Subject: New robot puppy with remote

Hello,

We sell electronic toys to families with children from about five years up, and we need a remote control robot puppy for next season. Children should be able to speak to it, stroke its head, or pick one of a dozen tricks on a bone-shaped remote and send it. The puppy should answer with sound, light up its eyes, walk, bow and stretch. We plan 100,000 sets a year. It is a mid-priced toy, and cost matters a great deal.

The character is settled: a white terrier with a very large head, black ears and face patches, green eyes and a red bib. Standing, it should stay within 180 mm high, 185 mm long and 120 mm wide. The remote must fit a small hand: at most 80 by 35 mm, and 16 mm thick over everything. Puppy, remote and batteries together should weigh no more than 420 g.

It lives on tables and smooth floors in dry rooms. It should walk at 30 mm/s or better, and obey the remote from 3 m. It must stand without power, and not fall over in its poses. The puppy runs on four AAA cells (6 V). No wires may show.

Children will force the legs while it moves, and hold them still. Neither may break anything. It must meet IEC 62115, EN 71 and ASTM F963. For us that means above all battery doors that need a tool and keep their screws, and no small part that comes off under a 90 N pull.

We have our own moulding, printing and assembly halls, a tool room, and regular suppliers for metal pressings, turned parts, die castings, springs, textiles, small motors and electronics.

Please send us a design that we can tool up for.

Kind regards,
Product management, electronic toys

**Design reasoning**

**What the legs have to do**

Walking, bowing and stretching can all be done with rigid legs that swing at the hip. Knees would add four joints and their drives, and nothing in the brief needs them. But a leg that only swings can't lift its foot, so the foot must roll forward and grip backward.

I scale the puppy to 160 mm at the ear tips, about 165 long and 107 wide over the legs. That puts the front hips 58 above the floor and the rear ones 50. The legs measure 54.5 and 46 from hip to wheel axle. For the load I take 350 g for the puppy, or about 0.9 N a leg. With a front leg 70 degrees forward, the hip needs 0.9 N × 54.5 mm × sin 70° = 0.046 N m. I design for 0.05.

**Two motors, not one or four**

One motor with its cranks in opposite phase would walk, but its front legs could never go forward together, so it couldn't bow. Four motors would need two more gear trains where the cells and the main board must lie. So each side gets one motor and one crank, and two links from the same crank pin rock the front and the rear leg.

The crank radius is 6.4, the hip levers are 9 long, and the links 44 and 29. The front leg then swings from 21 degrees back to 70 forward, the rear one from 61 back to 30 forward. A quarter turn from standing puts the front legs at 70 and the rear ones at 19, which is the bow. At 220 degrees the rear legs point 60 back, which is the stretch. For walking, each crank rocks over 70 degrees, the two sides in opposite phase.

The angle between link and lever never falls below 39 degrees, so the lever's effective arm is at least 9 × sin 39° = 5.7 mm. Two legs at 0.05 N m then ask at most 2 × 0.05 × 6.4 / 5.7 = 0.11 N m of the crank.

A brushed 030 motor gives 2.5 mN m at stall and 12,500 rpm. Four spur stages (10/34, 10/36, 10/32, 11/36) make 128 to 1. At 90% a stage the crank gets 0.0025 × 128 × 0.66 = 0.21 N m at stall and 98 rpm unloaded. At 0.11 N m it still turns at roughly 280 degrees a second, and the walk needs 140. A common 25 mm long can would be stronger, but it would push the gearbox wall about 3 mm further out on each side, to 17.1 from the middle. The front links run from 15.7.

The width is a stack, from the middle outward: gearbox wall to 10.4 at the crank, encoder board to 11.2, crank disc 12.4 to 14.2, rear link from 14.4, front link, front lever 18 to 20, then the hip's bush out to 24.7. The leg starts at 25.4.

All gears have module 0.5, and their faces widen from 1.8 to 3.5 as the torque grows. Acetal and nylon alternate, so that like doesn't run on like. The left and right trains share their steel pins. The last pinion is the weak one: 26 N at stall on 3.5 mm of face is about 50 MPa with a form factor of 0.3. Moist nylon yields near that, so it may see it only briefly. The controller therefore stops a motor whose encoder stands still for a second, and a 0.3 A resettable fuse backs that up.

**A child's hand on the leg**

A forced leg would drive the gears backward, so it has to let go first. Each hip shaft has five teeth on a shoulder. A nylon ring that carries the leg is pressed onto them by a coil spring. The spring has 0.9 wire and three coils, about 4.7 N/mm, and is pressed from 11.6 to 7: 22 N. With flanks of 47 degrees, a mean radius of 3.7 and friction of 0.2, it slips at 22 × 3.7 × 1.6 = 130 N mm, and somewhat more as the ring lifts. I count on 0.15 N m. The teeth are unevenly spaced, so the leg seats in one position only. The price is separate left and right shafts.

At 0.15 N m a link carries up to 26 N. With a modulus of 1,000 MPa, a plain nylon bar 6 by 1.6 and 44 long buckles at about 10 N. The front link is therefore 2.1 thick between its eyes and has a rib. With its plain ends it buckles at about 58 N, against 34 N from a dry clutch.

**Paws**

A 12 mm wheel with a rubber tyre turns between two black cheeks. Six ratchet teeth on its side and a pawl that drops in by its own weight let it roll forward only. In one walking stroke the front paws travel 40 mm and the rear ones 30, so one pair skids a little. Counting the shorter stroke, less up to 6 mm until a tooth catches, in half a second, I expect about 47 mm/s.

**Cells, boards and wires**

Four cells abreast need 42.4 mm, and the belly is only about 40 wide outside at that height. Two over two take 21 by 21. They lie low and behind the motors, where they balance the head. With estimates of 80 g for the head near y = 0, 200 g for the trunk near 65 and 68 g for the legs near 45, the centre of mass lies near 46, between axles at 5 and 79.

The main board sits on the battery box. The belly switch is rated 0.1 A, so it only grounds the gates of two MOSFETs that carry the current. A nine-core ribbon runs under the back: four cores go to the chest board, five through the neck to the eye board. One board lights both eyes, so no face panel is wired. No wire enters a leg.

**The bone**

Twelve buttons would need twelve switches and a label on each. A dial with twelve stops and one send button does the same with one push switch and a wiper. An AAA cell under the dial would stack 1.2 + 10.5 + 0.8 + 5.5 + 1.75 = 19.8 mm, over the limit, and beside a dial in the middle it is too long. A CR1220 keeps the bone at 68.6 by 29.6, and 14 thick over the button. The dial's detent leaf lies tangent to the rotor, so it steps both ways.

**How it is made and put together**

At 100,000 sets every plastic piece that we make is injection moulded: ABS for shells, polycarbonate for lenses and window, TPE for ears, tail and tyres, acetal and nylon for gears, links, shafts and wheels. Trunk, head, legs and gearbox are half shells that part at their middle planes, with draft on bosses and ribs. Lugs that lie across the pull have their holes formed by sliding pins. The leg forms are alike front to back, so one outer half serves left and right, and one cheek serves all eight places. The wipers are stamped from phosphor bronze, the springs coiled. Motors, pins, screws, contacts and speaker are bought.

The gearbox is closed first, then gets its encoders, its cranks and the left links. The battery box gets its contacts and the main board, and the cables are plugged in on the bench. Both go into the left trunk half together, the right links follow, and the right half closes over them. Bib, head, face panels and legs follow. The face panels hide the head screws, so they are cemented on after these, and the head can't be opened for repair. A leg comes off after one outer screw.

**Check against the brief**

- Size: met, about 160 high, 165 long and 107 wide against 180, 185 and 120. Remote: met, 68.6 by 29.6 by 14 against 80 by 35 by 16.
- Mass: 370 g estimated against 420, to be weighed.
- Four AAA cells, twelve dial stops, the settled colours, no visible wires: met. Pictures of the tricks and a mark to read them by still have to be added.
- Walking speed: about 47 mm/s expected against 30, to be tested on smooth floors and with worn cells. It can't walk backward.
- Standing without power: to be tested. The motors are shorted only while their drivers have power, so with the switch off friction alone holds the legs. If they sink, the motors need a friction brake. Balance in the poses is to be tested too. Rising from the stretch, the front axles come back to 40, close to the centre of mass; if it tips, the cranks must turn back instead. In the deepest bow the paw cheeks touch the floor before the tyres, so they must be cut back at the heel.
- Forced legs: the clutch slips at roughly 0.12 N m greased and 0.19 dry, to be tested. One leg then passes at most 0.19 × 6.4 / 5.7 = 0.21 N m to the crank, as at stall, but two can pass more, so the last pinion must be made stronger. Held legs: that pinion needs a life test at stall.
- Remote range of 3 m, speech, stroking, sound and lit eyes: to be tested.
- Battery doors: met, each with a tongue and one captive screw. The other clauses of the standards are to be tested.
- 90 N pull: to be tested on every piece that a child can grip, above all ears, tail, tyres and nose. The ears' barbs alone wouldn't hold, so the ears are cemented too. A sideways pull high on the head levers hard on the neck and belongs in the same test. At the ears' roots it makes 90 N × 54 mm = 4.9 N m, for which the neck tube's flanges must first be worked out.
- Cost: not costed yet, which must happen before tooling.

design.py (build123d, millimetres) builds the pieces and their assembly, and ends with product, the parts list, where each made piece names the folder of its shop programs. Its other words: bodies: what moves as one, the first standing still; joins: how the copies of a body hold; joints: a tree, each at 0 in the pose drawn; loops: pins that close a linkage; couples: gears, screws, belts and cables; followers: pushed along until they touch; cables: drawn only; order: each copy with the way it comes from, and how far; show: about six seconds of the product at work; beside: lies by the product; bends: pressed aside as the other moves; yearly: how many are made in a year; spec: the ratings, loads, sizes and flows of such a product; drives: what moves each axis; balances: it walks, flies, swims or balances. Part 1 of 3:

FILE: design.py
"""Robot puppy with a bone-shaped dial remote. x is the dog's left, y runs toward its tail, z is up."""

import math
from collections import namedtuple
from functools import cache

from build123d import *


# ---------------------------------------------------------------- sculpted forms
# A form is a blend of rounded lumps, centred on x = 0. wide, long, high: half sizes; pitch: its tilt about x;
# full, top, bottom: 2 is elliptic, 6 nearly square; widen, swell: width gained upward and rearward; taper: length gained upward.
# The first lump gives the width of the blends.
Lump = namedtuple("Lump", "y z wide long high pitch full top bottom widen swell taper blend", defaults=(0, 2, 2, 2, 0, 0, 0, 2))
HEAD = (Lump(2, 107.5, 39.5, 33, 32.5, -15, 2, 2.3, 2.5, -0.19, -0.11, 0.09, 2.5),  # skull
        Lump(-32, 99, 24, 13, 20.5, 0, 2.4, 2.4, 3.2, -0.3, 0, -0.05),  # muzzle
        Lump(-21, 79, 22, 18.5, 9, 5, 2.3, 2.2, 2.2, 0, 0, -0.08),  # lower jaw
        Lump(7, 78.5, 33, 29.5, 11.5, 30, 2.1, 2.1, 2.1),  # throat and nape
        Lump(17.5, 77, 20, 18, 7.5, 27))  # neck
TRUNK = (Lump(71, 50, 24.8, 44, 29, 0, 2.7, 2.55, 2.7, 0.05, 0.04, -0.23, 7),  # barrel and rump
         Lump(22, 60.5, 23, 20.5, 22, 0, 2.7, 2.2, 2.8, 0, -0.16))  # chest
EAR = (Lump(0, 0, 11.5, 16, 38.5, 0, 2.2, 2, 2, -0.24, 0, -0.13),)
EAR_DISH = (Lump(0, 0, 9.5, 13.5, 36, 0, 2.2, 2, 2, -0.24, 0, -0.13),)
EAR_SCOOP = (Lump(-1.2, 0, 8.8, 12, 34, 0, 2, 1.7, 2, -0.24, 0, -0.13),)
NOSE = (Lump(0, 0, 8.2, 6.5, 6.4, 0, 2.2, 2.3, 1.9, 0.18),)
# The front toes round off toward the paws, so that they stay off the floor when the puppy bows.
LEG_FORMS = {("front", "outer"): (Lump(0, 36.5, 15.4, 13.7, 33, 0, 2.5, 5.5, 2.9, -0.32, 0, -0.45),),
             ("front", "inner"): (Lump(0, 36.5, 13.6, 13.7, 33, 0, 3.3, 5.5, 2.9, -0.38, 0, -0.45),),
             ("rear", "outer"): (Lump(0, 34, 15, 12.4, 28, 0, 2.4, 5.5, 4.6, -0.22, 0, -0.32),),
             ("rear", "inner"): (Lump(0, 34, 12.1, 12.4, 28, 0, 3.2, 5.5, 4.6, -0.17, 0, -0.32),)}

# ---------------------------------------------------------------- moulding and screws
DRAFT, BOSS_DRAFT, PARTING_DRAFT = 1, 0.6, 1.7  # degrees
WALL, RIB, SEAM = 1.6, 1.3, 0.1
FAR = 48  # beyond every shell's side
Screw = namedtuple("Screw", "d pilot clear head head_h well boss")
SMALL = Screw(2, 1.6, 2.2, 3.8, 1.6, 4.4, 4.4)
LARGE = Screw(2.6, 2.1, 2.8, 4.9, 2.1, 5.4, 5.4)
SPIGOT_H, SPIGOT_WALL, WELL_FLOOR, WELL_WALL = 1.2, 1.1, 1.5, 1.15  # closing bosses
LUG = 1.3  # half the thickness of a lug between two bosses
POST_D, POST_L = 2.6, 3.5  # cemented posts of the panels, the crown cap and the bib
CAPTIVE_L, CAPTIVE_WAIST = 8, (1.4, 4.9)  # each door is tapped M2: its screw is turned right through, and then hangs there by its waist
INSERT_D, INSERT_L, INSERT_BOSS = 3, 3, 6.4  # their brass inserts

# ---------------------------------------------------------------- head
HEAD_WALL, PANEL_T = 2.6, 1.1
PANEL_APEX = (-40, -2, 108)  # the face panel's edge leans toward this point
PANEL_EDGE = [(0, 17, 136.5), (9, 11, 137.5), (16, 3, 137), (19, -5, 135.5), (17.5, -13, 134), (13, -20, 132), (9.5, -25, 127.5), (9, -28.5, 122.5),
              (11.5, -30, 118.5), (16, -31, 114), (21, -30, 107), (24, -28, 99.5), (25.5, -25.5, 95.5), (30, -18, 91.5), (34.5, -7, 87.5), (33, 7, 84),
              (30, 18, 85), (21, 29, 89), (0, 38, 93), (0, 48, 112), (0, 36, 134)]
PANEL_POSTS = [(-3, 97), (20, 114)]
HEAD_SCREWS = [(-14, 102), (0, 126), (22, 100)]  # under the panels
CROWN_Y, CROWN_Z, CROWN_W = (-6, 22), 128, 24
CROWN_POSTS, CROWN_POST_Z = (-2, 9), 136.5  # on the seam of the head halves
FOIL, FOIL_AT = (12, 10, 0.1), (9, 2)  # touch foil inside the crown
EYE_AT, EYE_D, PUPIL_D, PUPIL_UP = (-24.3, 122), 16.4, 12.6, 0.6
GLINT_AT, GLINT_D = (2.7, 2.3), 4
EYE_STEM_AT, EYE_BOSS_D, EYE_FLANGE_D, EYE_FLANGE_T = (-2.2, -1), 6.8, 19, 1.1
EYE_TOP, EYE_RIM, EYE_FLOOR, EYE_FLANGE, EYE_BACK = 1.3, -0.7, -1.6, -2.9, -5.4  # along the eye's axis, from the skin
EYE_PAD, EYE_KEY = (2.8, 1.5), 1.2  # three pads and a key behind the panel seat and clock the lens
EYE_POCKET_X, EYE_POCKET = 7.4, (-10.3, 5.5, 10.3)  # room in the shell behind each eye
EYE_BOARD, EYE_BOARD_AT, EYE_LAMPS = (42, 13), (-9, 120), [(12.5, -2), (16.5, 1.5)]  # one board lights both eyes
NOSE_AT, NOSE_PITCH, NOSE_LUG = (-38.8, 113.4), 27, 7.5
MOUTH = [(0, 88.5), (4.5, 87.2), (9.5, 84.6), (15, 83), (22, 82.3), (32, 82)]  # the lip, from the front
CHIN_EDGE = [(0, 86.4), (4.5, 85.9), (9.5, 84.1), (15, 82.6), (22, 81.9), (32, 81.6)]
CHIN_BACK = ((-29.5, 83), (-28.5, 70))
MOUTH_CORNER = [(-37.5, 82), (-25.5, 77.5), (-30.5, 84)]
CHIN_SEAM = (0.4, 0.25)
CHIN_LUG = (-36, 90)
EAR_AT, EAR_LEAN, EAR_FACE, EAR_EDGE, EAR_STEP, EAR_FOOT = (21, 9, 126.5), (-17.5, 28), -1.2, 0.9, 1.4, 1.2
EAR_PEGS, EAR_PEG_D, EAR_BARB_D, EAR_GRIP = [(12, 130), (10.5, 122)], 3.6, 4.6, 7.5
EAR_TAIL = (2.4, 11)  # the barbs are pulled through the panel by these
SPEAKER_AT, SPEAKER_D, SPEAKER_H, SPEAKER_RIM, SPEAKER_RIBS = (-13, 77), 28, 5, 1.1, 9
SPEAKER_PADS = (1.3, 9, 3.7)
GRILLE_Y, GRILLE_PITCH, GRILLE_N, GRILLE_W, GRILLE_L = -22, 3.2, 5, 1.5, 8
NECK_AT, NECK_PITCH, NECK_WALL, NECK_DRAFT = (17, 72), 27, 2, 0.75
NECK_TUBE, NECK_FLANGE, NECK_BORE = (16, 14), (22, 20, 1.6), 10

# ---------------------------------------------------------------- trunk
HIPS = {"front": (21, 58), "rear": (93, 50)}
PAD_X, PAD_D, PAD_FLARE = 24.7, 21, 20
TRUNK_SCREWS = [((18, 41), LUG), ((33, 70.6), LUG), ((103.5, 44), LUG), ((85, 70.8), 0)]  # place, and the lug between the bosses
BIB_T = 1.1
BIB_EDGE = [(45, 86), (52, 75), (55, 65), (58, 52), (57, 41), (50, 32), (39, 27), (31, 23), (26, 16)]
BIB_CENTRE, BIB_LEAN = (25, 55), 200
ARM_HOLE = [(6, 45), (6.5, 56), (10, 66.5), (21, 72.5), (34, 75.3), (44, 72.5), (50.5, 65), (53, 54), (50.5, 43), (39, 35.5), (24, 34), (11, 38.5)]
BIB_POSTS = [(55, 48), (31, 31.5)]
WINDOW_W, WINDOW_Z, WINDOW_LAP, MIC_PORT = 26, (52, 60), 1.3, 2.6
CHEST_BOARD, CHEST_Y, BOARD_NOTCH = (24, 14), 6.6, 2
MIC_D, MIC_H = 6, 2.2
RECEIVER, RECEIVER_LEADS, RECEIVER_X = (4, 5, 4), (6.8, 2.54, 0.5), 7.4  # IRM-H638T
TAIL_AT, TAIL_RISE, TAIL_D, TAIL_L = (101.5, 67.5), 27, 8, 18
TAIL_GROOVE, TAIL_NECK_D, TAIL_FLANGE = (-7, -4.6), 6.4, (11, 2.4)  # along the tail
SWITCH_AT, SWITCH, SWITCH_LEVER, SWITCH_TRAVEL = (37, 26.2), (8.6, 4.4, 4.5), (2, 1.5, 3.5), 2

# ---------------------------------------------------------------- cells and boards
CELL_D, CELL_L, CELL_NUB = 10.3, 44.3, (3.7, 1.2)  # IEC 60086 R03 (AAA)
CELL_PITCH, CELL_Z = 10.7, 30.3
BAY_Y, BAY_Z, BAY_HALF = (47, 97), (27.2, 46.4), 11.1
CONTACT_W, CONTACT_T, CONTACT_BUTTON = 8, 0.4, 0.6
DOOR_SCREW_Y, DOOR_EAR, DOOR_GAP, DOOR_TONGUE, TONGUE_Z = 101.5, 3.8, 0.25, (10, 3), 24
BOARD_Y, BOARD_HALF, BOARD_Z, BOARD_T = (78, 108), 13.5, 54, 1
BOARD_SCREWS = [(x, 81.2) for x in (-10, 10)]
THIN_BOARD = 0.8

# Sockets on the main board (JST PH and SH): place, heading, poles, pitch and height
PLUGS = {"power": ((0, 81.2), 0, 3, 2, 6), "head": ((0, 87.4), 0, 9, 1, 4.3), "left": ((9.9, 88.6), 90, 4, 1, 4.3), "right": ((-9.9, 88.6), 90, 4, 1, 4.3)}
EYE_PLUGS = {"neck": ((-5, -2.5), 0, 5, 1, 4.3), "skull": ((4.5, -2.5), 0, 3, 1, 4.3)}  # the same, on the back of the eye board
# Solder pads of the leads on the small boards
CHEST_PADS, ENCODER_PADS = [(x, -4.6) for x in (-3, -1, 1, 3)], [(15, -5.4), (15, -3.7)]

# ---------------------------------------------------------------- wires
WIRE_D, LEAD_OUT = (0.6, 0.7, 0.9), 4.5  # AWG 32 for signals, 28 for the motors, 26 for the supply; straight diameters at each end
WIRE_NOTCHES, WIRE_NOTCH_DEPTH = [(55, 36.5, 44), (69, 35.5, 43.5), (83, 33, 37.5)], 2.4  # ribs beside the battery box: place, and the notch's foot and top
# The corners of each way. The ribbon runs under the back from the main board to the neck, and branches there.
WAYS = {
    "ribbon": [(0, 82, 63.5), (0, 78.5, 70.5), (0, 72, 76.5), (0, 58.5, 77), (0, 42, 72), (0, 36.5, 78), (0, 31.5, 76.5), (0, 28, 71.5), (0, 23.5, 69.5)],
    "neck": [(2, 17.5, 68.5), (2, 13.5, 77.5), (0, 8, 90), (-2, 14, 106), (-3, 7, 117)],
    "speaker": [(4, 3.5, 114), (3, 3, 102), (1, -3, 90)],
    "touch": [(6, 4.5, 119.5), (8, 6, 126)],
    "chest": [(0, 16, 66), (-1, 13.5, 61), (-2, 13, 55.5)],
    "left motor": [(-7, 77, 62.5), (-5, 80.5, 75.5), (-6.5, 66.5, 75.5), (-7, 55, 74.5), (-8, 42.5, 72.5), (-10, 32.5, 76.5), (-12, 27.5, 72.5)],
    "right motor": [(13, 82, 63.5), (11.5, 76.5, 60.5), (12.5, 75.5, 53.5), (13, 75, 48.5), (13, 72, 41), (14, 55, 40.5), (13.5, 47, 40.5), (12, 43.5, 41)],
    "left encoder": [(16, 90, 62.5), (18, 83, 63)],
    "right encoder": [(-15.5, 89, 62.5), (-17.5, 81.5, 60.5), (-16.5, 78.5, 71)],
    "ground": [(-3.5, 108, 50.5), (3, 112, 45), (8.5, 110, 38.5), (12, 104.5, 35), (15, 95, 35), (14, 80, 36.5), (14, 60, 39), (14.5, 49.5, 38.5), (13, 44.5, 35), (8, 43, 33)],
    "switched": [(-6, 44, 33), (-12.5, 44, 35.5), (-14.5, 50, 38), (-13, 72, 40), (-13, 75, 43.5), (-13, 76, 49.5), (-8.5, 76.5, 53), (-8, 76.5, 59.5), (-3.5, 77.5, 66)],
    "plus": [(5.5, 108, 48), (1, 110.5, 41), (-8, 108, 36), (-12, 103, 33.5), (-14, 94.5, 33.5), (-13.5, 79.5, 33.5), (-13, 77.5, 42.5), (-13, 78.5, 50), (-9.5, 77, 54), (-10, 76.5, 59.5), (-7, 76.5, 66.5)],
    "minus": [(-4.5, 110, 49), (2, 113, 44), (8, 109, 36), (12, 103, 33.5), (14, 94.5, 33.5), (13.5, 79.5, 33.5), (13, 77.5, 42.5), (13, 78.5, 50), (9.5, 77, 54), (10, 76.5, 59.5), (7.5, 77.5, 66.5)],
}

# ---------------------------------------------------------------- drive
MODULE, PRESSURE, SHIFT, BACKLASH = 0.5, 20, 0.35, 0.1
STAGES = [(10, 34), (10, 36), (10, 32), (11, 36)]  # pinion and wheel
FACES = [(10.5, 12.3), (6.8, 8.8), (4, 6.5), (0.2, 3.7)]  # each wheel's faces, from the middle
FIRST_PIN, MOTOR_WAYS, TRAIN_WAYS = (34, 53), {1: 165, -1: 265}, (35, 15, -15)
MOTOR_D, MOTOR_FLATS, MOTOR_L, MOTOR_BOSS, MOTOR_SHAFT, MOTOR_TABS = 15.5, 12, 18.6, (4, 1), (1.5, 3.1), (5, 2)  # size 030
PIN_D, PIN_BORE, PIN_L, HUB_D = 2, 2.1, (28, 22, 18, 8), 4
GATES, GATE_R, GATE_SINK, GATE_POCKET_D = 3, 3.2, 0.5, 2  # the gears' pin gates lie in pockets, so that their stubs touch nothing
PINION_END = 12  # the motor's pinion is too small for a pocket, and stops short of the case's floor instead
CASE_WALL, CASE_ROOM, CASE_FLOORS = 1.3, 0.4, (12.6, 9.1)
CASE_SCREWS = [(14, 48.5), (60.3, 73.7)]
CRANK_R, CRANK_ANGLE, CRANK_D, CRANK_X, JOURNAL_D, JOURNAL_X = 6.4, 100, 19.6, (12.4, 14.2), 7.4, 7
OUTPUT_HUB_D, OUTPUT_CORING, CORING_DEPTH, JOURNAL_PLAY, BUSH_WINDOW = 6, (4.6, 6.9), 1, 0.12, 4.2  # the gear's hub and the crank's journal run in one stepped bush
KEY_D, KEY_FLATS, KEY_END = 4.8, 3.6, 11.2
LINK_L, LINK_X, LINK_T, LINK_W, EYE_OUT = {"front": 44, "rear": 29}, {"front": 16.2, "rear": 14.4}, 1.6, 6, 6.4
LINK_RIB, LINK_RIB_ENDS = (2.4, 1.4), (4.5, 10)  # against buckling when a leg is forced; it stops short of the crank pin and the lever
LINK_BACK, LINK_BACK_END = 0.5, 3.7  # the long front link is thicker from eye to eye as well
PIVOT_D, PLAY = 4, 0.2
LEVER_L, LEVER_T, LEVER_TIP, LEVER_HUB, LEVER_SET = 9, 2, 5.2, 11, {"front": 30, "rear": -45}
ENCODER_D, ENCODER_HOLE, ENCODER_WAY, ENCODER_SCREW, ENCODER_TAIL = 21, 10.1, 40, 13.4, (14, 16.6)
TRACK_R = (6.4, 8.3)  # common ring and segments
WIPER_T, WIPER_GAP, WIPER_BASE, WIPER_REACH, WIPER_FINGER = 0.15, 1.2, (-5.9, -1.5), 4, 1
WIPER_STAKES, STAKE_D, STAKE_HEAD = (-4.8, -2.6), 1.1, (2.1, 0.55)
HIP_D, HIP_END, HIP_NECK_D, AXLE_D, AXLE_L = 9, 36, 6, 3, 50
# The clutch ring carries the leg and lifts off the shaft's teeth on a round neck, so nothing slides under torque.
CLUTCH_D, CLUTCH_ARM_D, CLUTCH_T, CLUTCH_X, CLUTCH_PLAY = 12.4, 6.8, 4, 25, 0.15
CLUTCH_WAYS, CLUTCH_TOOTH = (0, 80, 132, -132, -80), (1.8, 0.5, 0.7)  # uneven, so that a leg seats in one position only
SPRING_D, SPRING_WIRE, SPRING_COILS, SPRING_FREE = 8.6, 0.9, 3, 11.6

# ---------------------------------------------------------------- legs
TRACK, LEG_WALL, LEG_PAD_RIM, LEG_PAD_X = 74, 2.5, 2, 25.4
LEG_SCREWS = {"front": (19, 32), "rear": (17.5, 30)}  # above the axle; they close the leg from its inner face
HUB_SCREW = 7.2  # above the hip; it holds the closed leg on the clutch ring, from the outer face
PAW_D, PAW_Z, PAW_WALL, PAW_TAB = 22, (-4, 6.5, 12.5), 1.4, (4, 1.3, 10.7)  # wall and tabs
WHEEL_D, WHEEL_W, RIM_D, WHEEL_HALF, WHEEL_AXLE = 12, 3, 9, 3.3, (1.5, 10)
RATCHET_D, RATCHET_TEETH, RATCHET_SET = (3.4, 5.4), 6, 117
PAWL_AT, PAWL_PIN, PAWL_HUB = (5.4, 5.9), (1.8, 5.3), 2.6
PAWL_STOP, PAWL_STOP_D = (0, 5.7), 1.8  # keeps the pawl from falling over when the puppy is turned on its back
RIM_KEYS, RIM_KEY_D = 6, 1  # the tyre can't slip on a locked wheel

# ---------------------------------------------------------------- bone
BONE_AT, BONE_TURN = (-63, -53.5), 27
LOBE_AT, LOBE_R, BAR_HALF, BONE_HUB_R = (26.5, 7), 7.8, 9.3, 13.6
BONE_T, BONE_SPLIT, BONE_WALL, BONE_EDGE = 11.5, 6, 1.2, 1.5
DIAL_D, DIAL_T, DIAL_STEPS, TICK = 27, 1.6, 12, (7.5, 12.6, 0.5, 0.3)
ROTOR_D, ROTOR_T, ROTOR_HUB, ROTOR_BORE, NOTCH_R, NOTCH_DEPTH = 21.6, 1.4, 12, 9.4, 1.3, 0.4
DETENT_WAY, DETENT_ROOT, DETENT_T = 30, ((17, -5.5), (21, -5.5)), 1.3  # the leaf lies tangent to the rotor, so that the dial turns both ways
DIAL_WIPER_OUT = 0.4  # the dial's wiper runs clear of the button's legs
BUTTON, BUTTON_BODY, BUTTON_TRAVEL = (3.5, 8), (6, 3.5), 0.25
BUTTON_LEGS, BUTTON_LEG, BUTTON_HOLE = (6.5, 4.5), (0.3, 0.7, 3.5), 1.1
COIN_X, COIN, HOLDER, HOLDER_TABS = -15.5, (12.5, 2), (15, 2.8), (18.6, 1.8, 0.2)  # CR1220
BONE_SCREWS, BONE_SEAT, COIN_SCREW = [(-26, -5), (26, 5)], 4, (-26.5, 7)
COIN_WELL, COIN_BOSS = 1.7, (6.4, 3.2)  # the door's screw lies sunk
COIN_DOOR_T, COIN_TONGUE = 2.3, (9, 2.5)  # its far end hooks under the shell
BONE_BOARD_R, BONE_BOARD_BAR = 10.9, (28.2, 7.4)
LAMP_AT, LAMP_D, LAMP_FLANGE, LAMP_L = (-9.9, BONE_SPLIT - THIN_BOARD), 3, (3.8, 1), 4.8


# ---------------------------------------------------------------- places that follow from the sizes
def polar(r, angle, about=(0, 0)):
    return about[0] + r * math.cos(math.radians(angle)), about[1] + r * math.sin(math.radians(angle))


def way(a, b):
    return math.degrees(math.atan2(b[1] - a[1], b[0] - a[0]))


def slope(angle):
    return math.tan(math.radians(angle))


def lever_angle(end, crank_angle):
    """Where the link puts that hip's lever; it hangs below the hip."""
    pin = polar(CRANK_R, crank_angle, CRANK_AT)
    far = math.dist(pin, HIPS[end])
    spread = math.degrees(math.acos((LEVER_L ** 2 + far ** 2 - LINK_L[end] ** 2) / (2 * LEVER_L * far)))
    return (way(HIPS[end], pin) + (-spread if end == "front" else spread)) % 360


def lean(end, crank_angle=CRANK_ANGLE):
    """How far that leg is swung forward."""
    return 270 - lever_angle(end, crank_angle) + LEVER_SET[end]


CENTRES = [MODULE * (pinion + wheel) / 2 for pinion, wheel in STAGES]
PINS = [FIRST_PIN]
for apart, heading in zip(CENTRES[1:], TRAIN_WAYS):
    PINS.append(polar(apart, heading, PINS[-1]))
CRANK_AT = PINS[3]
CRANK_PIN = polar(CRANK_R, CRANK_ANGLE, CRANK_AT)
MOTORS = {side: polar(CENTRES[0], heading, FIRST_PIN) for side, heading in MOTOR_WAYS.items()}
TIPS = [MODULE * (wheel / 2 + 1 - SHIFT) for _, wheel in STAGES]
RATIO = math.prod(wheel / pinion for pinion, wheel in STAGES)
LEVER_X = {end: x + LINK_T + PLAY for end, x in LINK_X.items()}
LEVER_PINS = {end: polar(LEVER_L, lever_angle(end, CRANK_ANGLE), HIPS[end]) for end in HIPS}
LEG_L = {end: (HIPS[end][1] - WHEEL_D / 2) / math.cos(math.radians(lean(end))) for end in HIPS}
AXLES = {end: polar(LEG_L[end], 270 - lean(end), HIPS[end]) for end in HIPS}
SPRING_L = HIP_END - CLUTCH_X - CLUTCH_T
ENCODER_X = CASE_FLOORS[1] + CASE_WALL
BONE_BOARD_Z = BONE_SPLIT - THIN_BOARD
ROTOR_Z = BONE_SPLIT + WIPER_GAP
NECK = Location((0, *NECK_AT), (NECK_PITCH, 0, 0))
NOSE_PLACE = Location((0, *NOSE_AT), (-NOSE_PITCH, 0, 0))
CHEST_PLACE = Location((0, CHEST_Y + THIN_BOARD, sum(WINDOW_Z) / 2), (90, 0, 0))
EYE_BOARD_PLACE = Location((0, EYE_BOARD_AT[0] + THIN_BOARD, EYE_BOARD_AT[1]), (90, 0, 0))
TAIL_PLACE = Location((0, *TAIL_AT), (TAIL_RISE - 90, 0, 0))
EAR_PLACE = Location(EAR_AT, (*EAR_LEAN, 90))
BONE_PLACE = Location((*BONE_AT, LOBE_AT[1] + LOBE_R), (0, 0, BONE_TURN)) * Location((0, BONE_SPLIT, 0), (90, 0, 0))
ON_FLOOR = (Align.CENTER, Align.CENTER, Align.MIN)


# ---------------------------------------------------------------- skins
def height_over(form, x, y, z):
    """Roughly how far a point lies outside a form. The first term returned is the draft at the parting."""
    total, blend = 0, form[0].blend
    for lump in form:
        c, s = math.cos(math.radians(lump.pitch)), math.sin(math.radians(lump.pitch))
        along, up = ((y - lump.y) * c + (z - lump.z) * s) / lump.long, ((z - lump.z) * c - (y - lump.y) * s) / lump.high
        across = x / lump.wide / math.exp(lump.widen * math.tanh(up) + lump.swell * math.tanh(along))
        along /= math.exp(lump.taper * math.tanh(up))
        end = lump.top if up > 0 else lump.bottom
        reach = ((abs(across) ** lump.full + abs(along) ** lump.full) ** (end / lump.full) + abs(up) ** end) ** (1 / end)
        total += math.exp((1 - reach) * min(lump.long, lump.high) / blend)
    return slope(PARTING_DRAFT) * x - blend * math.log(total)


def meet(form, start, end):
    """Where the line from a point inside to a point outside passes through a form's skin, and the skin's normal there."""
    for _ in range(22):
        middle = [(a + b) / 2 for a, b in zip(start, end)]
        start, end = (middle, end) if height_over(form, *middle) < 0 else (start, middle)
    nudges = [[v + 0.01 * (i == k) for i, v in enumerate(start)] for k in range(3)]
    return Vector(*start), Vector(*(height_over(form, *p) - height_over(form, *start) for p in nudges)).normalized()


def on_skin(form, y, z):
    return meet(form, (0, y, z), (FAR, y, z))


@cache
def sections(form):
    """A fan of sections over a form's left side, each running a little past the parting."""
    count, past = (61, 1.2) if len(form) > 1 else (41, 1.35)
    ys, zs = [k.y + s * k.long for k in form for s in (-1, 1)], [k.z + s * k.high for k in form for s in (-1, 1)]
    middle = 0, (min(ys) + max(ys)) / 2, (min(zs) + max(zs)) / 2
    size = max(k.wide for k in form), max(ys) - middle[1], max(zs) - middle[2]
    steps = [past * (2 * k / (count - 1) - 1) for k in range(count)]
    rays = [[[v / (1 + s * s + t * t) for v in (1 - s * s - t * t, 2 * s, 2 * t)] for t in steps] for s in steps]
    return Vector(*middle), [[meet(form, middle, [m + 2 * h * v for m, h, v in zip(middle, size, ray)]) for ray in row] for row in rays]


@cache
def skin(form, inset=0, start=0):
    """A form's left half from x = start, lofted through its sections; inset makes it smaller by an even wall."""
    middle, rows = sections(form)
    surface = Face.make_surface_from_array_of_points([[p - normal * inset for p, normal in row] for row in rows], 0.03 * len(form) ** 0.7, min_deg=3)
    block = Solid.make_box(FAR - start, 200, 200, Plane((start, middle.Y - 100, middle.Z - 100)))
    return min([s for part in block.split(surface, Keep.BOTH) for s in (part if isinstance(part, list) else [part])], key=lambda s: s.volume)


# ---------------------------------------------------------------- outlines and features
def polygon(points):
    turning = sum(a[0] * b[1] - a[1] * b[0] for a, b in zip(points, [*points[1:], points[0]]))
    return Face(Wire.make_polygon(points if turning > 0 else points[::-1]))


def oblong(u0, u1, v0, v1, r=0):
    if r:
        return hull(*[(p, r) for p in ((u0 + r, v0 + r), (u1 - r, v0 + r), (u1 - r, v1 - r), (u0 + r, v1 - r))])
    return polygon([(u0, v0), (u1, v0), (u1, v1), (u0, v1)])


def hull(*circles):
    """The outline of a band round circles (centre, radius), given counter-clockwise."""
    pairs = list(zip(circles, [*circles[1:], circles[0]]))
    normals = [way(a, b) - math.degrees(math.acos((ra - rb) / math.dist(a, b))) for (a, ra), (b, rb) in pairs]
    edges = []
    for ((a, ra), (b, rb)), before, after in zip(pairs, [normals[-1], *normals], normals):
        edges.append(Edge.make_three_point_arc(*(polar(ra, before + (after - before) % 360 * k / 2, a) for k in range(3))))
        edges.append(Edge.make_line(polar(ra, after, a), polar(rb, after, b)))
    return Face(Wire(edges))


def flatted(d, flats, at=(0, 0), heading=0):
    """A circle with two flats, which face along heading."""
    corner = math.degrees(math.acos(flats / d))
    arcs = [[polar(d / 2, heading + turn + a, at) for a in (corner, 90, 180 - corner)] for turn in (0, 180)]
    return Face(Wire([Edge.make_three_point_arc(*arcs[0]), Edge.make_line(arcs[0][2], arcs[1][0]),
                      Edge.make_three_point_arc(*arcs[1]), Edge.make_line(arcs[1][2], arcs[0][0])]))


def drawn(outline, a, b, draft=0, plane=Plane.XY):
    """An outline at level a of a plane, extruded to level b and narrowing by the draft."""
    reach = (0, 0, abs(b - a))
    solid = Solid.extrude_taper(outline, reach, draft) if draft else Solid.extrude(outline, reach)
    return (solid if b > a else solid.mirror(Plane.XY)).moved(plane.offset(a).location)


def turned(at, d, a, b, draft=0, plane=Plane.XY):
    """A round post or hole, d across at level a, narrowing by the draft on its way to level b."""
    base = Plane(plane.from_local_coords((*at, a)), plane.x_dir, plane.z_dir * math.copysign(1, b - a))
    if draft:
        return Solid.make_cone(d / 2, d / 2 - abs(b - a) * slope(draft), abs(b - a), base)
    return Solid.make_cylinder(d / 2, abs(b - a), base)


def across(outline, a, b, draft=0):
    """An outline of the side view, extruded along x."""
    return drawn(outline, a, b, draft, Plane.YZ)


def boss(at, d, a, b, draft=0):
    """A post or hole along x."""
    return turned(at, d, a, b, draft, Plane.YZ)


def rib(y0, y1, z0, z1, x=-1):
    """A rib with that section at its free end, thickening toward the shell's side."""
    return across(oblong(y0, y1, z0, z1), x, FAR, -BOSS_DRAFT)


def cut(*tools):
    for tool in tools:
        add(tool, mode=Mode.SUBTRACT)


def join(*features):
    for feature in features:
        add(feature)


def lead_in(at, d, level, into, plane=Plane.XY):
    """The 0.3 chamfer at the mouth of a hole that runs in the direction into (1 or -1)."""
    return turned(at, d + 0.6, level, level + 0.35 * into, 45, plane)


def whole(half):
    return half.fuse(half.mirror(Plane.YZ), glue=True)


def handed(shape, side):
    return shape if side > 0 else shape.mirror(Plane.YZ)


def flared(outline, apex, a, b):
    """The cone from an apex through an outline that lies in the plane x = 0, between x = a and b."""
    apex = Vector(*apex)
    return Solid.make_loft([outline(lambda p: apex + (Vector(0, *p) - apex) * (1 - x / apex.X)) for x in (a, b)], ruled=True)


def closed_curve(points):
    return lambda place: Wire([Edge.make_spline([place(p) for p in points], periodic=True)])


def past_neck(level, toward):
    """All that lies beyond a level of the neck, toward the head (1) or the trunk (-1). Its face leans off the seam as draft."""
    tilt = Location((0, 0, level), (0, NECK_DRAFT * toward, 0))
    return drawn(oblong(-70, 70, -120, 120), 0, 90 * toward).moved(NECK * tilt)


def neck_outline(size, a, b):
    return oblong(-size / 2, size / 2, a, b)


def neck_hole():
    return across(neck_outline(NECK_TUBE[0] + 2 * SEAM, -3.2, 3.2), -1, NECK_TUBE[1] / 2 + SEAM, DRAFT).moved(NECK)


# A closing screw runs from a well in one half into a boss of the other, whose spigot locates the two and any lug between them.
def spigot(at, screw, lug=0):
    tip = -lug - SPIGOT_H
    tube = boss(at, screw.pilot + 2 * SPIGOT_WALL + 0.04, lug, tip, BOSS_DRAFT)
    return tube.cut(boss(at, screw.pilot, lug, tip, -BOSS_DRAFT), lead_in(at, screw.pilot, tip, 1, Plane.YZ))


def spigot_hole(screw):
    return screw.pilot + 2 * SPIGOT_WALL + 0.15


def well_floor(lug=0):
    return lug + SPIGOT_H + SEAM + WELL_FLOOR


def well(at, screw, lug=0):
    return boss(at, screw.well, well_floor(lug), FAR, -BOSS_DRAFT)


def shape_well_boss(at, screw, lug=0):
    """In a hollow: leaves the boss round a well, with its socket and the screw's hole."""
    cut(boss(at, screw.well + 2 * WELL_WALL, lug, FAR, -BOSS_DRAFT))
    join(boss(at, spigot_hole(screw), lug, lug + SPIGOT_H + SEAM), lead_in(at, spigot_hole(screw), lug, 1, Plane.YZ), boss(at, screw.clear, lug, well_floor(lug) + 1))


def shape_pilot_boss(at, screw, depth, lug=0):
    """In a hollow: leaves a boss with a pilot hole down to x = depth."""
    cut(boss(at, screw.boss, lug, FAR, -BOSS_DRAFT))
    join(boss(at, screw.pilot, lug, depth, BOSS_DRAFT))


def insert_end(seat):
    return seat + CAPTIVE_WAIST[1] + INSERT_L


def insert_bore(at, seat):
    """Above a door's screw seat: room for the loosened screw's thread, then the insert's hole."""
    start = seat + CAPTIVE_WAIST[1]
    return turned(at, INSERT_D + 0.4, start, seat, -BOSS_DRAFT).fuse(turned(at, INSERT_D, start, insert_end(seat)))


def notched_outline(size):
    """A board whose corners are notched for the ribs that hold it."""
    w, h = (v / 2 for v in size)
    quarter = [(w, h - RIB), (w - BOARD_NOTCH, h - RIB), (w - BOARD_NOTCH, h)]
    upper = quarter + [(-u, v) for u, v in quarter[::-1]]
    return upper + [(-u, -v) for u, v in upper]


def shape_board_ribs(size, y, middle, root):
    """In a hollow: leaves two notched ribs for an upright board whose face lies at y."""
    edge = size[0] / 2 - BOARD_NOTCH
    for s in (-1, 1):
        z = middle + s * size[1] / 2
        holder = across(oblong(y - 1.5, y + THIN_BOARD + 1.7, *sorted((z - s * (RIB - 0.1), z + s * 0.3))), root, edge - 1.5, BOSS_DRAFT)
        cut(holder.cut(across(oblong(y - SEAM, y + THIN_BOARD + SEAM, z - 3, z + 3), 0, edge + 0.05)))


def shell(outside, hollow, proud=(), side=1):
    with BuildPart() as half:
        add(outside)
        cut(hollow)
        join(*proud)
    return handed(half.part, side)


def skinned(blank, outer, side=1):
    with BuildPart() as piece:
        add(blank)
        add(outer, mode=Mode.INTERSECT)
    return handed(piece.part, side)


# ---------------------------------------------------------------- head
@cache
def panel_cone():
    apex = Vector(*PANEL_APEX)
    flat = [apex + (Vector(*p) - apex) * (apex.X / (apex.X - p[0])) for p in PANEL_EDGE]
    return flared(closed_curve([(p.Y, p.Z) for p in flat]), PANEL_APEX, -2, FAR + 12)


def crown_prism(gap=0):
    front, back = CROWN_Y
    return drawn(polygon([(0, front + gap), (CROWN_W, front + gap - CROWN_W * slope(DRAFT)), (CROWN_W, back), (0, back)]), CROWN_Z, CROWN_Z + 40)


def eye_plane(side=1):
    point, normal = on_skin(HEAD, *EYE_AT)
    point, normal = Vector(side * point.X, point.Y, point.Z), Vector(side * normal.X, normal.Y, normal.Z)
    return Plane(point, Vector(0, 0, 1).cross(normal), normal)


def under_mouth(edge, gap=0):
    """What lies below an edge of the mouth and ahead of the chin's back."""
    (x, z), (top, low) = edge[-1], CHIN_BACK
    rim = Wire([Edge.make_spline(edge), *Wire.make_polygon([(x, z), (x, 40), (0, 40), edge[0]], close=False).edges()])
    back = [(top[0] - gap + (low[0] - top[0]) * k, top[1] + (low[1] - top[1]) * k) for k in (-1, 4)]
    return drawn(Face(rim), 20, 70, plane=Plane.XZ) & across(polygon([*back, (-75, back[1][1]), (-75, back[0][1])]), 0, FAR, DRAFT)


def nose_lug():
    return polar(NOSE_LUG, -NOSE_PITCH, NOSE_AT)


def ear_seat(peg):
    return round(on_skin(HEAD, *peg)[0].X - EAR_GRIP, 1)


def ear_sleeve(peg, gap=0):
    """Behind the face panel, round an ear's peg; it passes through the head half."""
    return boss(peg, EAR_PEG_D + 2 * RIB + 2 * gap, ear_seat(peg) - 10 * gap, FAR, -BOSS_DRAFT)


def crown_posts(gap=0):
    return [turned((0, y), POST_D + gap, CROWN_POST_Z - 20 * gap, CROWN_POST_Z + 6) for y in CROWN_POSTS]


@cache
def head_sunk():
    """The head's skin, cut off at the neck and sunk for the face panel, the crown cap and the eye."""
    eye, (back, front, half) = eye_plane(), EYE_POCKET
    heading, at = way((0, 0), (eye.z_dir.Y, eye.z_dir.Z)), (eye.origin.Y, eye.origin.Z)
    pocket = oblong(back, front, -half, half, 3).moved(Location(at, heading))
    with BuildPart() as head:
        add(skin(HEAD))
        cut(panel_cone().fuse(crown_prism()).cut(skin(HEAD, PANEL_T + SEAM, -1), drawn(oblong(-3, 0, -60, 60), 60, 170)))
        cut(past_neck(SEAM, -1))
        cut(across(pocket, FAR, EYE_POCKET_X, BOSS_DRAFT) & panel_cone().moved(Location((0.6, 0, 0))))
    return head.part


@cache
def head_outside(side):
    with BuildPart() as head:
        add(head_sunk())
        for at in HEAD_SCREWS:
            cut(well(at, LARGE) if side < 0 else boss(at, LARGE.boss - 2 * WELL_WALL, 10.5, FAR, -BOSS_DRAFT))
        for at in PANEL_POSTS:
            cut(boss(at, POST_D + SEAM, on_skin(HEAD, *at)[0].X - 9, FAR))
        cut(*(ear_sleeve(at, 2 * SEAM) for at in EAR_PEGS))
    return head.part


@cache
def head_hollow(side):
    rim = math.sqrt((SPEAKER_D / 2) ** 2 - (SPEAKER_RIBS - RIB / 2) ** 2)
    with BuildPart() as room:
        add(skin(HEAD, HEAD_WALL, -1))
        cut(past_neck(SEAM + NECK_WALL, -1))
        join(neck_hole(), under_mouth(MOUTH), across(polygon(MOUTH_CORNER), 15, 30, DRAFT), skin(NOSE, -SEAM, -1).moved(NOSE_PLACE))
        join(*crown_posts(SEAM))
        shape_board_ribs(EYE_BOARD, *EYE_BOARD_AT, 36)
        for y in (GRILLE_Y + k * GRILLE_PITCH for k in range(GRILLE_N)):
            join(across(oblong(y - GRILLE_W / 2, y + GRILLE_W / 2, 55, SPEAKER_AT[1] - 2), -1, GRILLE_L, DRAFT))
        for y in (SPEAKER_AT[0] - SPEAKER_RIBS, SPEAKER_AT[0] + SPEAKER_RIBS):  # notched ribs take the speaker's rim
            holder = across(oblong(y - RIB / 2 - 0.2, y + RIB / 2 + 0.2, SPEAKER_AT[1] - 2, SPEAKER_AT[1] + 4), 36, rim - 2.6, BOSS_DRAFT)
            cut(holder.cut(across(oblong(y - 2, y + 2, SPEAKER_AT[1] - 0.03, SPEAKER_AT[1] + SPEAKER_RIM + 0.03), 0, rim + 0.05)))
        for at in HEAD_SCREWS:
            if side < 0:
                shape_well_boss(at, LARGE)
            else:
                shape_pilot_boss(at, LARGE, 9)
        if side > 0:
            cut(across(hull((polar(1.2, -NOSE_PITCH, NOSE_AT), WALL / 2), (nose_lug(), WALL / 2)), LUG + 0.5, 20, -BOSS_DRAFT))  # a web takes a pull on the nose
            cut(across(hull((CHIN_LUG, RIB / 2), (nose_lug(), RIB / 2)), LUG + 0.5, 30, -BOSS_DRAFT))  # and a bulkhead one on the chin
            for at in (nose_lug(), CHIN_LUG):
                shape_pilot_boss(at, SMALL, min(on_skin(HEAD, *at)[0].X - 4, 17), LUG)
    return room.part


def head_spigots(side):
    return [spigot(at, LARGE) for at in HEAD_SCREWS if side > 0]


def make_head_half(side):
    return shell(head_outside(side), head_hollow(side), head_spigots(side), side)


def eye_hole():
    return turned((0, 0), EYE_D + SEAM, -4, 4, plane=eye_plane())


def panel_peg_holes():
    return [boss(at, EAR_PEG_D, ear_seat(at), FAR, -BOSS_DRAFT) for at in EAR_PEGS]


def eye_seat_plane():
    """The left eye's plane, with its x as near to the panel's pull as it can lie."""
    eye = eye_plane()
    return Plane(eye.origin, Vector(1, 0, 0) - eye.z_dir * eye.z_dir.X, eye.z_dir)


def eye_pad(u0, u1, v0, v1, level):
    """A pad behind the panel, down to a level of the eye. Its rear face leans along the pull."""
    seat = eye_seat_plane()
    run = 1.1 * seat.x_dir.X / seat.z_dir.X
    side_view = polygon([(u0, level), (u1, level), (u1 + run * (EYE_TOP - level), EYE_TOP), (u0, EYE_TOP)])
    return drawn(side_view, -v1, -v0, plane=Plane.XZ).moved(seat.location)


def eye_seat():
    (long, wide), edge, rim = EYE_PAD, EYE_D / 2 + 1.5 * SEAM, EYE_FLANGE_D / 2
    beside = [eye_pad(-long, 0, *sorted((s * edge, s * (edge + wide))), EYE_FLANGE) for s in (-1, 1)]
    return [*beside, eye_pad(edge, rim, -long, long, EYE_FLANGE), eye_pad(edge, rim - 0.5, -EYE_KEY / 2, EYE_KEY / 2, EYE_FLANGE - EYE_FLANGE_T)]


@cache
def panel_blank():
    with BuildPart() as blank:
        add(panel_cone().moved(Location((2.5 * SEAM, 0, 0))))
        cut(skin(HEAD, PANEL_T, -1), across(oblong(-60, 70, 60, 170), -3, SEAM / 2))
        for at in PANEL_POSTS:
            x = on_skin(HEAD, *at)[0].X
            join(boss(at, POST_D, x - PANEL_T - POST_L, x + 2))
        join(*eye_seat(), *map(ear_sleeve, EAR_PEGS))
    return blank.part


@cache
def face_panel():
    with BuildPart() as panel:
        add(panel_blank())
        cut(eye_hole(), *panel_peg_holes())
        add(skin(HEAD), mode=Mode.INTERSECT)
    return panel.part


def make_face_panel(side):
    return handed(face_panel(), side)


@cache
def crown_blank():
    with BuildPart() as blank:
        add(crown_prism(SEAM))
        cut(skin(HEAD, PANEL_T, -1).cut(*crown_posts()), panel_cone())
    return max(blank.part.solids(), key=lambda s: s.center().Z)


def make_crown_cap():
    faces = [face for face in skinned(crown_blank(), skin(HEAD, 0, -1)).faces() if face.center().X > SEAM]
    with BuildPart() as cap:
        add(Solid(Shell([*faces, *(face.mirror(Plane.YZ) for face in faces)])))
    return cap.part


def make_touch_foil():
    """As it lies, stuck inside the left head half."""
    (wide, long, thick), (x, y), room = FOIL, FOIL_AT, skin(HEAD, HEAD_WALL, -1)
    with BuildPart() as foil:
        add(drawn(oblong(x - wide / 2, x + wide / 2, y - long / 2, y + long / 2), CROWN_Z, CROWN_Z + 20) & room)
        cut(room.moved(Location((0, 0, -thick))))
    return foil.part


@cache
def chin_blank():
    (y, z), r = CHIN_LUG, SMALL.boss / 2 + 0.4
    with BuildPart() as blank:
        add(under_mouth(CHIN_EDGE, 2 * SEAM))
        cut(skin(HEAD, 2, -1))
        add(drawn(polygon([(-1, y - r), (LUG + 0.18, y - r), (LUG + 0.18, y + r), (-1, y + r)]), CHIN_BACK[1][1] - 2, z + r, 0.5) & across(oblong(-60, 0, 60, 100), 0, 5))
    return blank.part


def lug_hole(at):
    return boss(at, SMALL.clear, -LUG - 1, LUG + 1)


@cache
def chin_skin():
    """The head's seam runs on down the chin as a fine groove."""
    wide, deep = CHIN_SEAM
    return skin(HEAD).cut(across(oblong(-60, -20, 60, 95), -0.5, wide / 2).cut(skin(HEAD, deep, -1)))


def make_chin():
    with BuildPart() as chin:
        add(whole(skinned(chin_blank(), chin_skin())))
        cut(lug_hole(CHIN_LUG))
    return chin.part


def make_nose():
    r = SMALL.boss / 2 + 0.4
    with BuildPart() as nose:
        add(skin(NOSE))
        cut(skin(NOSE, WALL, -1), across(oblong(0, 20, -20, 20), -2, 20))
        add(drawn(oblong(-LUG - 0.1, LUG + 0.1, -r, r), NOSE[0].long - WALL + 0.3, -NOSE_LUG - r, 0.5, Plane.XZ) & across(oblong(-20, 20, -20, 20), 0, 5))
        mirror(about=Plane.YZ)
        cut(lug_hole((NOSE_LUG, 0)))
    return nose.part


@cache
def ear_leaf():
    """In its own frame: the flat face looks toward -x. The cup stops short of the head, at a foot."""
    depth, over_head = 12, []
    for y in (-15, 0, 15):
        ends = [(EAR_PLACE * Location((EAR_FACE, y, z))).position for z in (-25, 40)]
        over_head.append((y, (EAR_PLACE.inverse() * Location(meet(HEAD, *map(tuple, ends))[0])).position.Z + EAR_FOOT))
    foot = Wire([Edge.make_three_point_arc(*over_head), *Wire.make_polygon([over_head[2], (15, -45), (-15, -45), over_head[0]], close=False).edges()])
    with BuildPart() as scoop:
        add(skin(EAR_SCOOP, 0, EAR_FACE - 0.3))
        add(skin(EAR_DISH, 0, EAR_FACE - 0.3) & across(oblong(-30, 30, -50, 50), -3, EAR_FACE + EAR_STEP))
        cut(across(Face(foot), depth, -3, DRAFT))
    with BuildPart() as leaf:
        add(skin(EAR, 0, EAR_FACE))
        fillet(leaf.faces().filter_by(GeomType.PLANE).edges(), EAR_EDGE)
        cut(scoop.part)
    return leaf.part


@cache
def ear_roots():
    """Barbed pegs, each with a tail by which it is drawn through the face panel."""
    foot, (tail_d, tail_l), roots = skin(HEAD, -EAR_FOOT / 2, -1), EAR_TAIL, []
    for at in EAR_PEGS:
        seat = ear_seat(at)
        land, nose = seat - 0.8, seat - 2.8
        barb = boss(at, EAR_BARB_D, seat, land), boss(at, EAR_BARB_D, land, nose, 22), boss(at, tail_d, nose, nose - tail_l, DRAFT)
        roots.append((boss(at, EAR_PEG_D, seat, FAR) & foot).fuse(*barb))
    return roots


@cache
def ear():
    with BuildPart() as ear:
        add(ear_leaf().moved(EAR_PLACE))
        cut(skin(HEAD, -SEAM / 2, -1))
        join(*ear_roots())
    return max(ear.part.solids(), key=lambda s: s.volume)


def make_ear(side):
    return handed(ear(), side)


def eye_dome(top):
    """All that lies under the eye's dome, whose crown is at top."""
    r = ((EYE_D / 2) ** 2 + (EYE_TOP - EYE_RIM) ** 2) / (2 * (EYE_TOP - EYE_RIM))
    return Solid.make_sphere(r, Plane((0, 0, top - r), (0, 1, 0), (1, 0, 0)))


def make_eye_lens():
    back, key = EYE_FLANGE - EYE_FLANGE_T, eye_plane().x_dir.get_signed_angle(eye_seat_plane().x_dir, eye_plane().z_dir)
    notch = drawn(oblong(EYE_D / 2 + SEAM / 2, EYE_FLANGE_D, -(EYE_KEY + SEAM) / 2, (EYE_KEY + SEAM) / 2), EYE_FLANGE, back)
    with BuildPart() as lens:
        add(turned((0, 0), EYE_D, EYE_FLANGE, EYE_TOP + 1, BOSS_DRAFT))
        cut(turned((0, PUPIL_UP), PUPIL_D + SEAM, EYE_TOP + 1, EYE_FLOOR))
        add(turned(GLINT_AT, GLINT_D - SEAM, EYE_FLOOR, EYE_TOP + 1))  # the glint shines through the pupil
        add(eye_dome(EYE_TOP), mode=Mode.INTERSECT)
        add(turned((0, 0), EYE_FLANGE_D, EYE_FLANGE, back))
        cut(turned((0, 0), EYE_D - 2.4, back, EYE_FLANGE, DRAFT), notch.rotate(Axis.Z, key), notch.rotate(Axis.Z, 180 - key))  # a notch for the left eye, and one for the right
        add(turned(EYE_STEM_AT, EYE_BOSS_D, EYE_FLANGE, EYE_BACK, DRAFT))
        cut(turned(EYE_STEM_AT, HUB_D + 3 * SEAM, EYE_BACK, 0))
    return lens.part


def make_pupil():
    with BuildPart() as pupil:
        add(turned((0, PUPIL_UP), PUPIL_D, EYE_FLOOR, EYE_TOP + 1))
        add(eye_dome(EYE_TOP + 0.15), mode=Mode.INTERSECT)
        add(turned(EYE_STEM_AT, HUB_D + SEAM, EYE_FLOOR, EYE_BACK + SEAM, BOSS_DRAFT))
        cut(turned(GLINT_AT, GLINT_D, EYE_FLOOR, EYE_TOP + 1), turned(EYE_STEM_AT, SMALL.pilot, EYE_BACK, -0.6))
    return pupil.part


def make_eye_board():
    return make_notched_board(EYE_BOARD)


def make_speaker():
    """Its rim lies on z = 0 and it sounds toward -z."""
    r = SPEAKER_D / 2
    with BuildPart() as speaker:
        with BuildSketch(Plane.XZ):
            Polygon((0, 1), (4.5, 1.8), (r - 3, 0.5), (r - 2, 0.5), (r - 2, 0), (r, 0), (r, SPEAKER_RIM), (r - 2.6, SPEAKER_RIM), (r - 3, 3.1), (6.8, 3.1), (6.8, SPEAKER_H), (0, SPEAKER_H), align=None)
        revolve(axis=Axis.Z)
        with Locations((0, *SPEAKER_PADS[1:])):
            Box(5, 3, 0.8, align=(Align.CENTER, Align.CENTER, Align.MAX))  # solder pads
    return speaker.part


def make_neck_tube():
    inner = SEAM + NECK_WALL + 0.02
    with BuildPart() as tube:
        add(across(neck_outline(NECK_TUBE[0], -inner - 1, inner + 1), 0, NECK_TUBE[1] / 2, DRAFT))
        for a, b in ((inner, inner + NECK_FLANGE[2]), (-inner - NECK_FLANGE[2], -inner)):
            add(across(neck_outline(NECK_FLANGE[0], a, b), 0, NECK_FLANGE[1] / 2, NECK_DRAFT))
        mirror(about=Plane.YZ)
        cut(neck_bore())
    return tube.part


def neck_bore(reach=5):
    return turned((0, 0), NECK_BORE + 2 * reach * slope(BOSS_DRAFT), reach, -5, BOSS_DRAFT)


# ---------------------------------------------------------------- trunk
def hip_pad(end, inset=0):
    return boss(HIPS[end], PAD_D - 2 * inset, PAD_X - inset, 15, -PAD_FLARE)


def door_opening(gap=0):
    """The left half of the belly's opening, with the ear for the door's screw; it widens toward the seam."""
    (front, back), half, ear, lean = BAY_Y, BAY_HALF + SEAM - gap, DOOR_EAR - gap, 0 if gap else slope(DRAFT)
    front, back, tip = front - DOOR_GAP + gap, back + DOOR_GAP - gap, DOOR_SCREW_Y + ear
    return polygon([(-1, front), (half, front + half * lean), (half, back - half * lean), (ear, back - ear * lean), (ear, tip - ear * lean), (-1, tip)])


@cache
def trunk_skin():
    with BuildPart() as trunk:
        add(skin(TRUNK))
        join(*(hip_pad(end) for end in HIPS))
        cut(past_neck(-SEAM, 1))
        for at in BIB_POSTS:
            cut(boss(at, POST_D + SEAM, on_skin(TRUNK, *at)[0].X - 5, FAR))
    return trunk.part


@cache
def trunk_outside(side):
    with BuildPart() as trunk:
        add(trunk_skin())
        if side < 0:
            cut(*(well(at, LARGE, lug) for at, lug in TRUNK_SCREWS))
    return trunk.part

@cache
def trunk_room():
    (switch_y, switch_z), (long, wide, high) = SWITCH_AT, SWITCH
    with BuildPart() as room:
        add(skin(TRUNK, WALL, -1))
        join(*(hip_pad(end, WALL) for end in HIPS))
        cut(past_neck(-SEAM - NECK_WALL, 1))
        for end, at in HIPS.items():  # bushes of the hip shafts
            x = LEVER_X[end] + LEVER_T + SEAM
            cut(boss(at, HIP_D + 2 * WALL, x, FAR, -DRAFT))
            join(boss(at, HIP_D + 0.3, x, PAD_X + 1, BOSS_DRAFT), lead_in(at, HIP_D + 0.3, x, 1, Plane.YZ))
        # the seat of the battery box, ribs that steady it and keep the wires off the links, and the door's opening
        cut(across(oblong(BAY_Y[0] - RIB - 0.5, BAY_Y[1] + RIB + 0.5, 10, BAY_Z[0] + 0.12), BAY_HALF + 13, -1, BOSS_DRAFT))
        for y, foot, top in WIRE_NOTCHES:
            steady = across(oblong(y - RIB / 2 - 0.1, y + RIB / 2 + 0.1, 20, top + 1.6), 26, BAY_HALF + RIB + SEAM, BOSS_DRAFT)
            cut(steady.cut(across(oblong(y - 2, y + 2, foot, top), BAY_HALF, BAY_HALF + RIB + WIRE_NOTCH_DEPTH, DRAFT)))
        join(drawn(door_opening(), 10, BAY_Z[0] + 1))
        join(across(oblong(BAY_Y[0] - DOOR_TONGUE[1], BAY_Y[0] + 1, TONGUE_Z - 0.15, BAY_Z[0] + 1), -1, DOOR_TONGUE[0] / 2 + 3 * SEAM, DRAFT))
        join(across(oblong(DOOR_SCREW_Y, TRUNK_SCREWS[2][0][0] + 3.7, BAY_Z[0] - SEAM, BAY_Z[0] + 4), -1, LUG + 0.5, DRAFT))
        # the switch's pocket: floor, two sides, roof and end, with slots for its lever and its pins
        front, back, roof = switch_y - wide / 2 - SEAM, switch_y + wide / 2 + SEAM, switch_z + high + SEAM
        cut(rib(front - 1, back + 1, 15, switch_z - SEAM), rib(front - 1, front, 15, roof + 1), rib(back, back + 1, 15, roof + 1), rib(front - 1, back + 1, roof, roof + 1))
        cut(rib(switch_y - 0.5, switch_y + 0.5, 20, roof + 0.5, long / 2 + 0.05))
        join(across(oblong(switch_y - 1.25, switch_y + 1.25, 15, roof + 3), -1, (SWITCH_LEVER[0] + SWITCH_TRAVEL + 1) / 2 + 0.2, DRAFT))
        # the tail's hole, and the plate that grips its groove
        join(turned((0, 0), TAIL_D + 2 * SEAM, TAIL_GROOVE[1] + 0.3, TAIL_L).moved(TAIL_PLACE))
        plate = across(oblong(-7, 7, TAIL_GROOVE[0] - 0.18, TAIL_GROOVE[1] + 0.18), 25, -1, 0.5)
        cut(plate.cut(turned((0, 0), TAIL_NECK_D - SEAM, -9, -4, 0.5)).moved(TAIL_PLACE))
        # the chest's opening, and notched ribs for the board behind it
        join(across(oblong(-5, 5.5, WINDOW_Z[0] + WINDOW_LAP, WINDOW_Z[1] - WINDOW_LAP), -1, WINDOW_W / 2 - WINDOW_LAP, DRAFT))
        shape_board_ribs(CHEST_BOARD, CHEST_Y, sum(WINDOW_Z) / 2, 22)
        join(neck_hole())
    return room.part


@cache
def trunk_hollow(side):
    with BuildPart() as room:
        add(trunk_room())
        for at, lug in TRUNK_SCREWS:
            if side < 0:
                shape_well_boss(at, LARGE, lug)
            else:
                shape_pilot_boss(at, LARGE, on_skin(TRUNK, *at)[0].X - 3, lug)
    return room.part


def trunk_spigots(side):
    return [spigot(at, LARGE, lug) for at, lug in TRUNK_SCREWS if side > 0]


def make_trunk_half(side):
    return shell(trunk_outside(side), trunk_hollow(side), trunk_spigots(side), side)


def window_outline(gap=0):
    return oblong(-8, 9, WINDOW_Z[0] - gap, WINDOW_Z[1] + gap)


@cache
def bib_skin():
    return skin(TRUNK, -SEAM - BIB_T).cut(past_neck(-SEAM, 1))


@cache
def bib_blank():
    def edge(place):
        corners = [place(p) for p in (BIB_EDGE[-1], (-12, BIB_EDGE[-1][1]), (-12, BIB_EDGE[0][1]), BIB_EDGE[0])]
        return Wire([Edge.make_spline([place(p) for p in BIB_EDGE]), *Wire.make_polygon(corners, close=False).edges()])

    with BuildPart() as blank:
        add(flared(edge, (-BIB_LEAN, *BIB_CENTRE), SEAM / 2, FAR))
        cut(skin(TRUNK, -SEAM, -1), flared(closed_curve(ARM_HOLE), (BIB_LEAN, *BIB_CENTRE), 1, FAR + 1))
        cut(across(window_outline(3 * SEAM), -1, WINDOW_W / 2 + SEAM, DRAFT))
        for at in BIB_POSTS:
            x = on_skin(TRUNK, *at)[0].X
            join(boss(at, POST_D, x - 2.4, x + 4))
    return blank.part


@cache
def bib_half():
    return skinned(bib_blank(), bib_skin())


def make_bib_half(side):
    return handed(bib_half(), side)


@cache
def window_blank():
    middle = sum(WINDOW_Z) / 2
    with BuildPart() as blank:
        add(drawn(oblong(-WINDOW_W / 2, WINDOW_W / 2, *WINDOW_Z), -6, 30, plane=Plane.XZ) & across(oblong(-40, 10, 40, 70), 0, 20))
        cut(skin(TRUNK, -SEAM / 2, -1))
        add(turned((0, middle), MIC_PORT + 2.2, 3, MIC_H + SEAM - CHEST_Y, BOSS_DRAFT, Plane.XZ) & across(oblong(-40, 10, 40, 70), 0, 20))  # sound tube
    return blank.part


def mic_port():
    return turned((0, sum(WINDOW_Z) / 2), MIC_PORT, 5, -CHEST_Y, plane=Plane.XZ)


def make_chest_window():
    with BuildPart() as window:
        add(whole(skinned(window_blank(), skin(TRUNK, -SEAM - BIB_T))))
        cut(mic_port())
    return window.part


def make_notched_board(size):
    with BuildPart() as board:
        with BuildSketch():
            Polygon(*notched_outline(size), align=None)
        extrude(amount=THIN_BOARD)
    return board.part


def make_chest_board():
    return make_notched_board(CHEST_BOARD)


def make_microphone():
    with BuildPart() as mic:
        Cylinder(MIC_D / 2, MIC_H, align=ON_FLOOR)
        fillet(mic.edges().sort_by(Axis.Z)[-1], 0.25)
    return mic.part


def make_receiver():
    (long, wide, high), (span, pitch, lead_w) = RECEIVER, RECEIVER_LEADS
    with BuildPart() as receiver:
        Box(long, wide, high - 1, align=ON_FLOOR)
        add(turned((0, 0), 3, high - 1, high, 30))  # lens
        with GridLocations(0, pitch, 1, 2):
            Box(span, lead_w, 0.2, align=ON_FLOOR)
    return receiver.part


def tail_core(start=TAIL_GROOVE[0] - TAIL_FLANGE[1]):
    return turned((0, 0), 3.4 - 2 * start * slope(BOSS_DRAFT), start, TAIL_L - 3.5, BOSS_DRAFT)


def make_tail():
    r, (low, high), flange, root = TAIL_D / 2, TAIL_GROOVE, TAIL_FLANGE[0] / 2, TAIL_GROOVE[0] - TAIL_FLANGE[1]
    with BuildPart() as tail:
        with BuildSketch(Plane.XZ):
            Polygon((0, root), (flange, root), (flange, low), (TAIL_NECK_D / 2, low), (TAIL_NECK_D / 2, high), (r, high), (r, TAIL_L), (0, TAIL_L), align=None)
        revolve(axis=Axis.Z)
        fillet(tail.edges().filter_by(GeomType.CIRCLE).sort_by(Axis.Z)[-1], 3.4)
        cut(tail_core())
    return tail.part


def make_switch_body():
    (long, wide, high), (lever_x, lever_y, _) = SWITCH, SWITCH_LEVER
    with BuildPart() as body:
        Box(long, wide, high, align=ON_FLOOR)
        Box(lever_x + SWITCH_TRAVEL, lever_y + PLAY, 2, mode=Mode.SUBTRACT)
        with Locations(*[(x, 0, high) for x in (-2, 0, 2)]):
            Box(0.6, 0.4, 3, align=ON_FLOOR)
    return body.part


def make_switch_lever():
    with BuildPart() as lever:
        with Locations((0, 0, 0.95)):
            Box(*SWITCH_LEVER[:2], SWITCH_LEVER[2] + 0.95, align=(Align.CENTER, Align.CENTER, Align.MAX))
    return lever.part


# ---------------------------------------------------------------- cells
def box_lug_hole():
    return boss(TRUNK_SCREWS[2][0], spigot_hole(LARGE), -LUG - 1, LUG + 1)
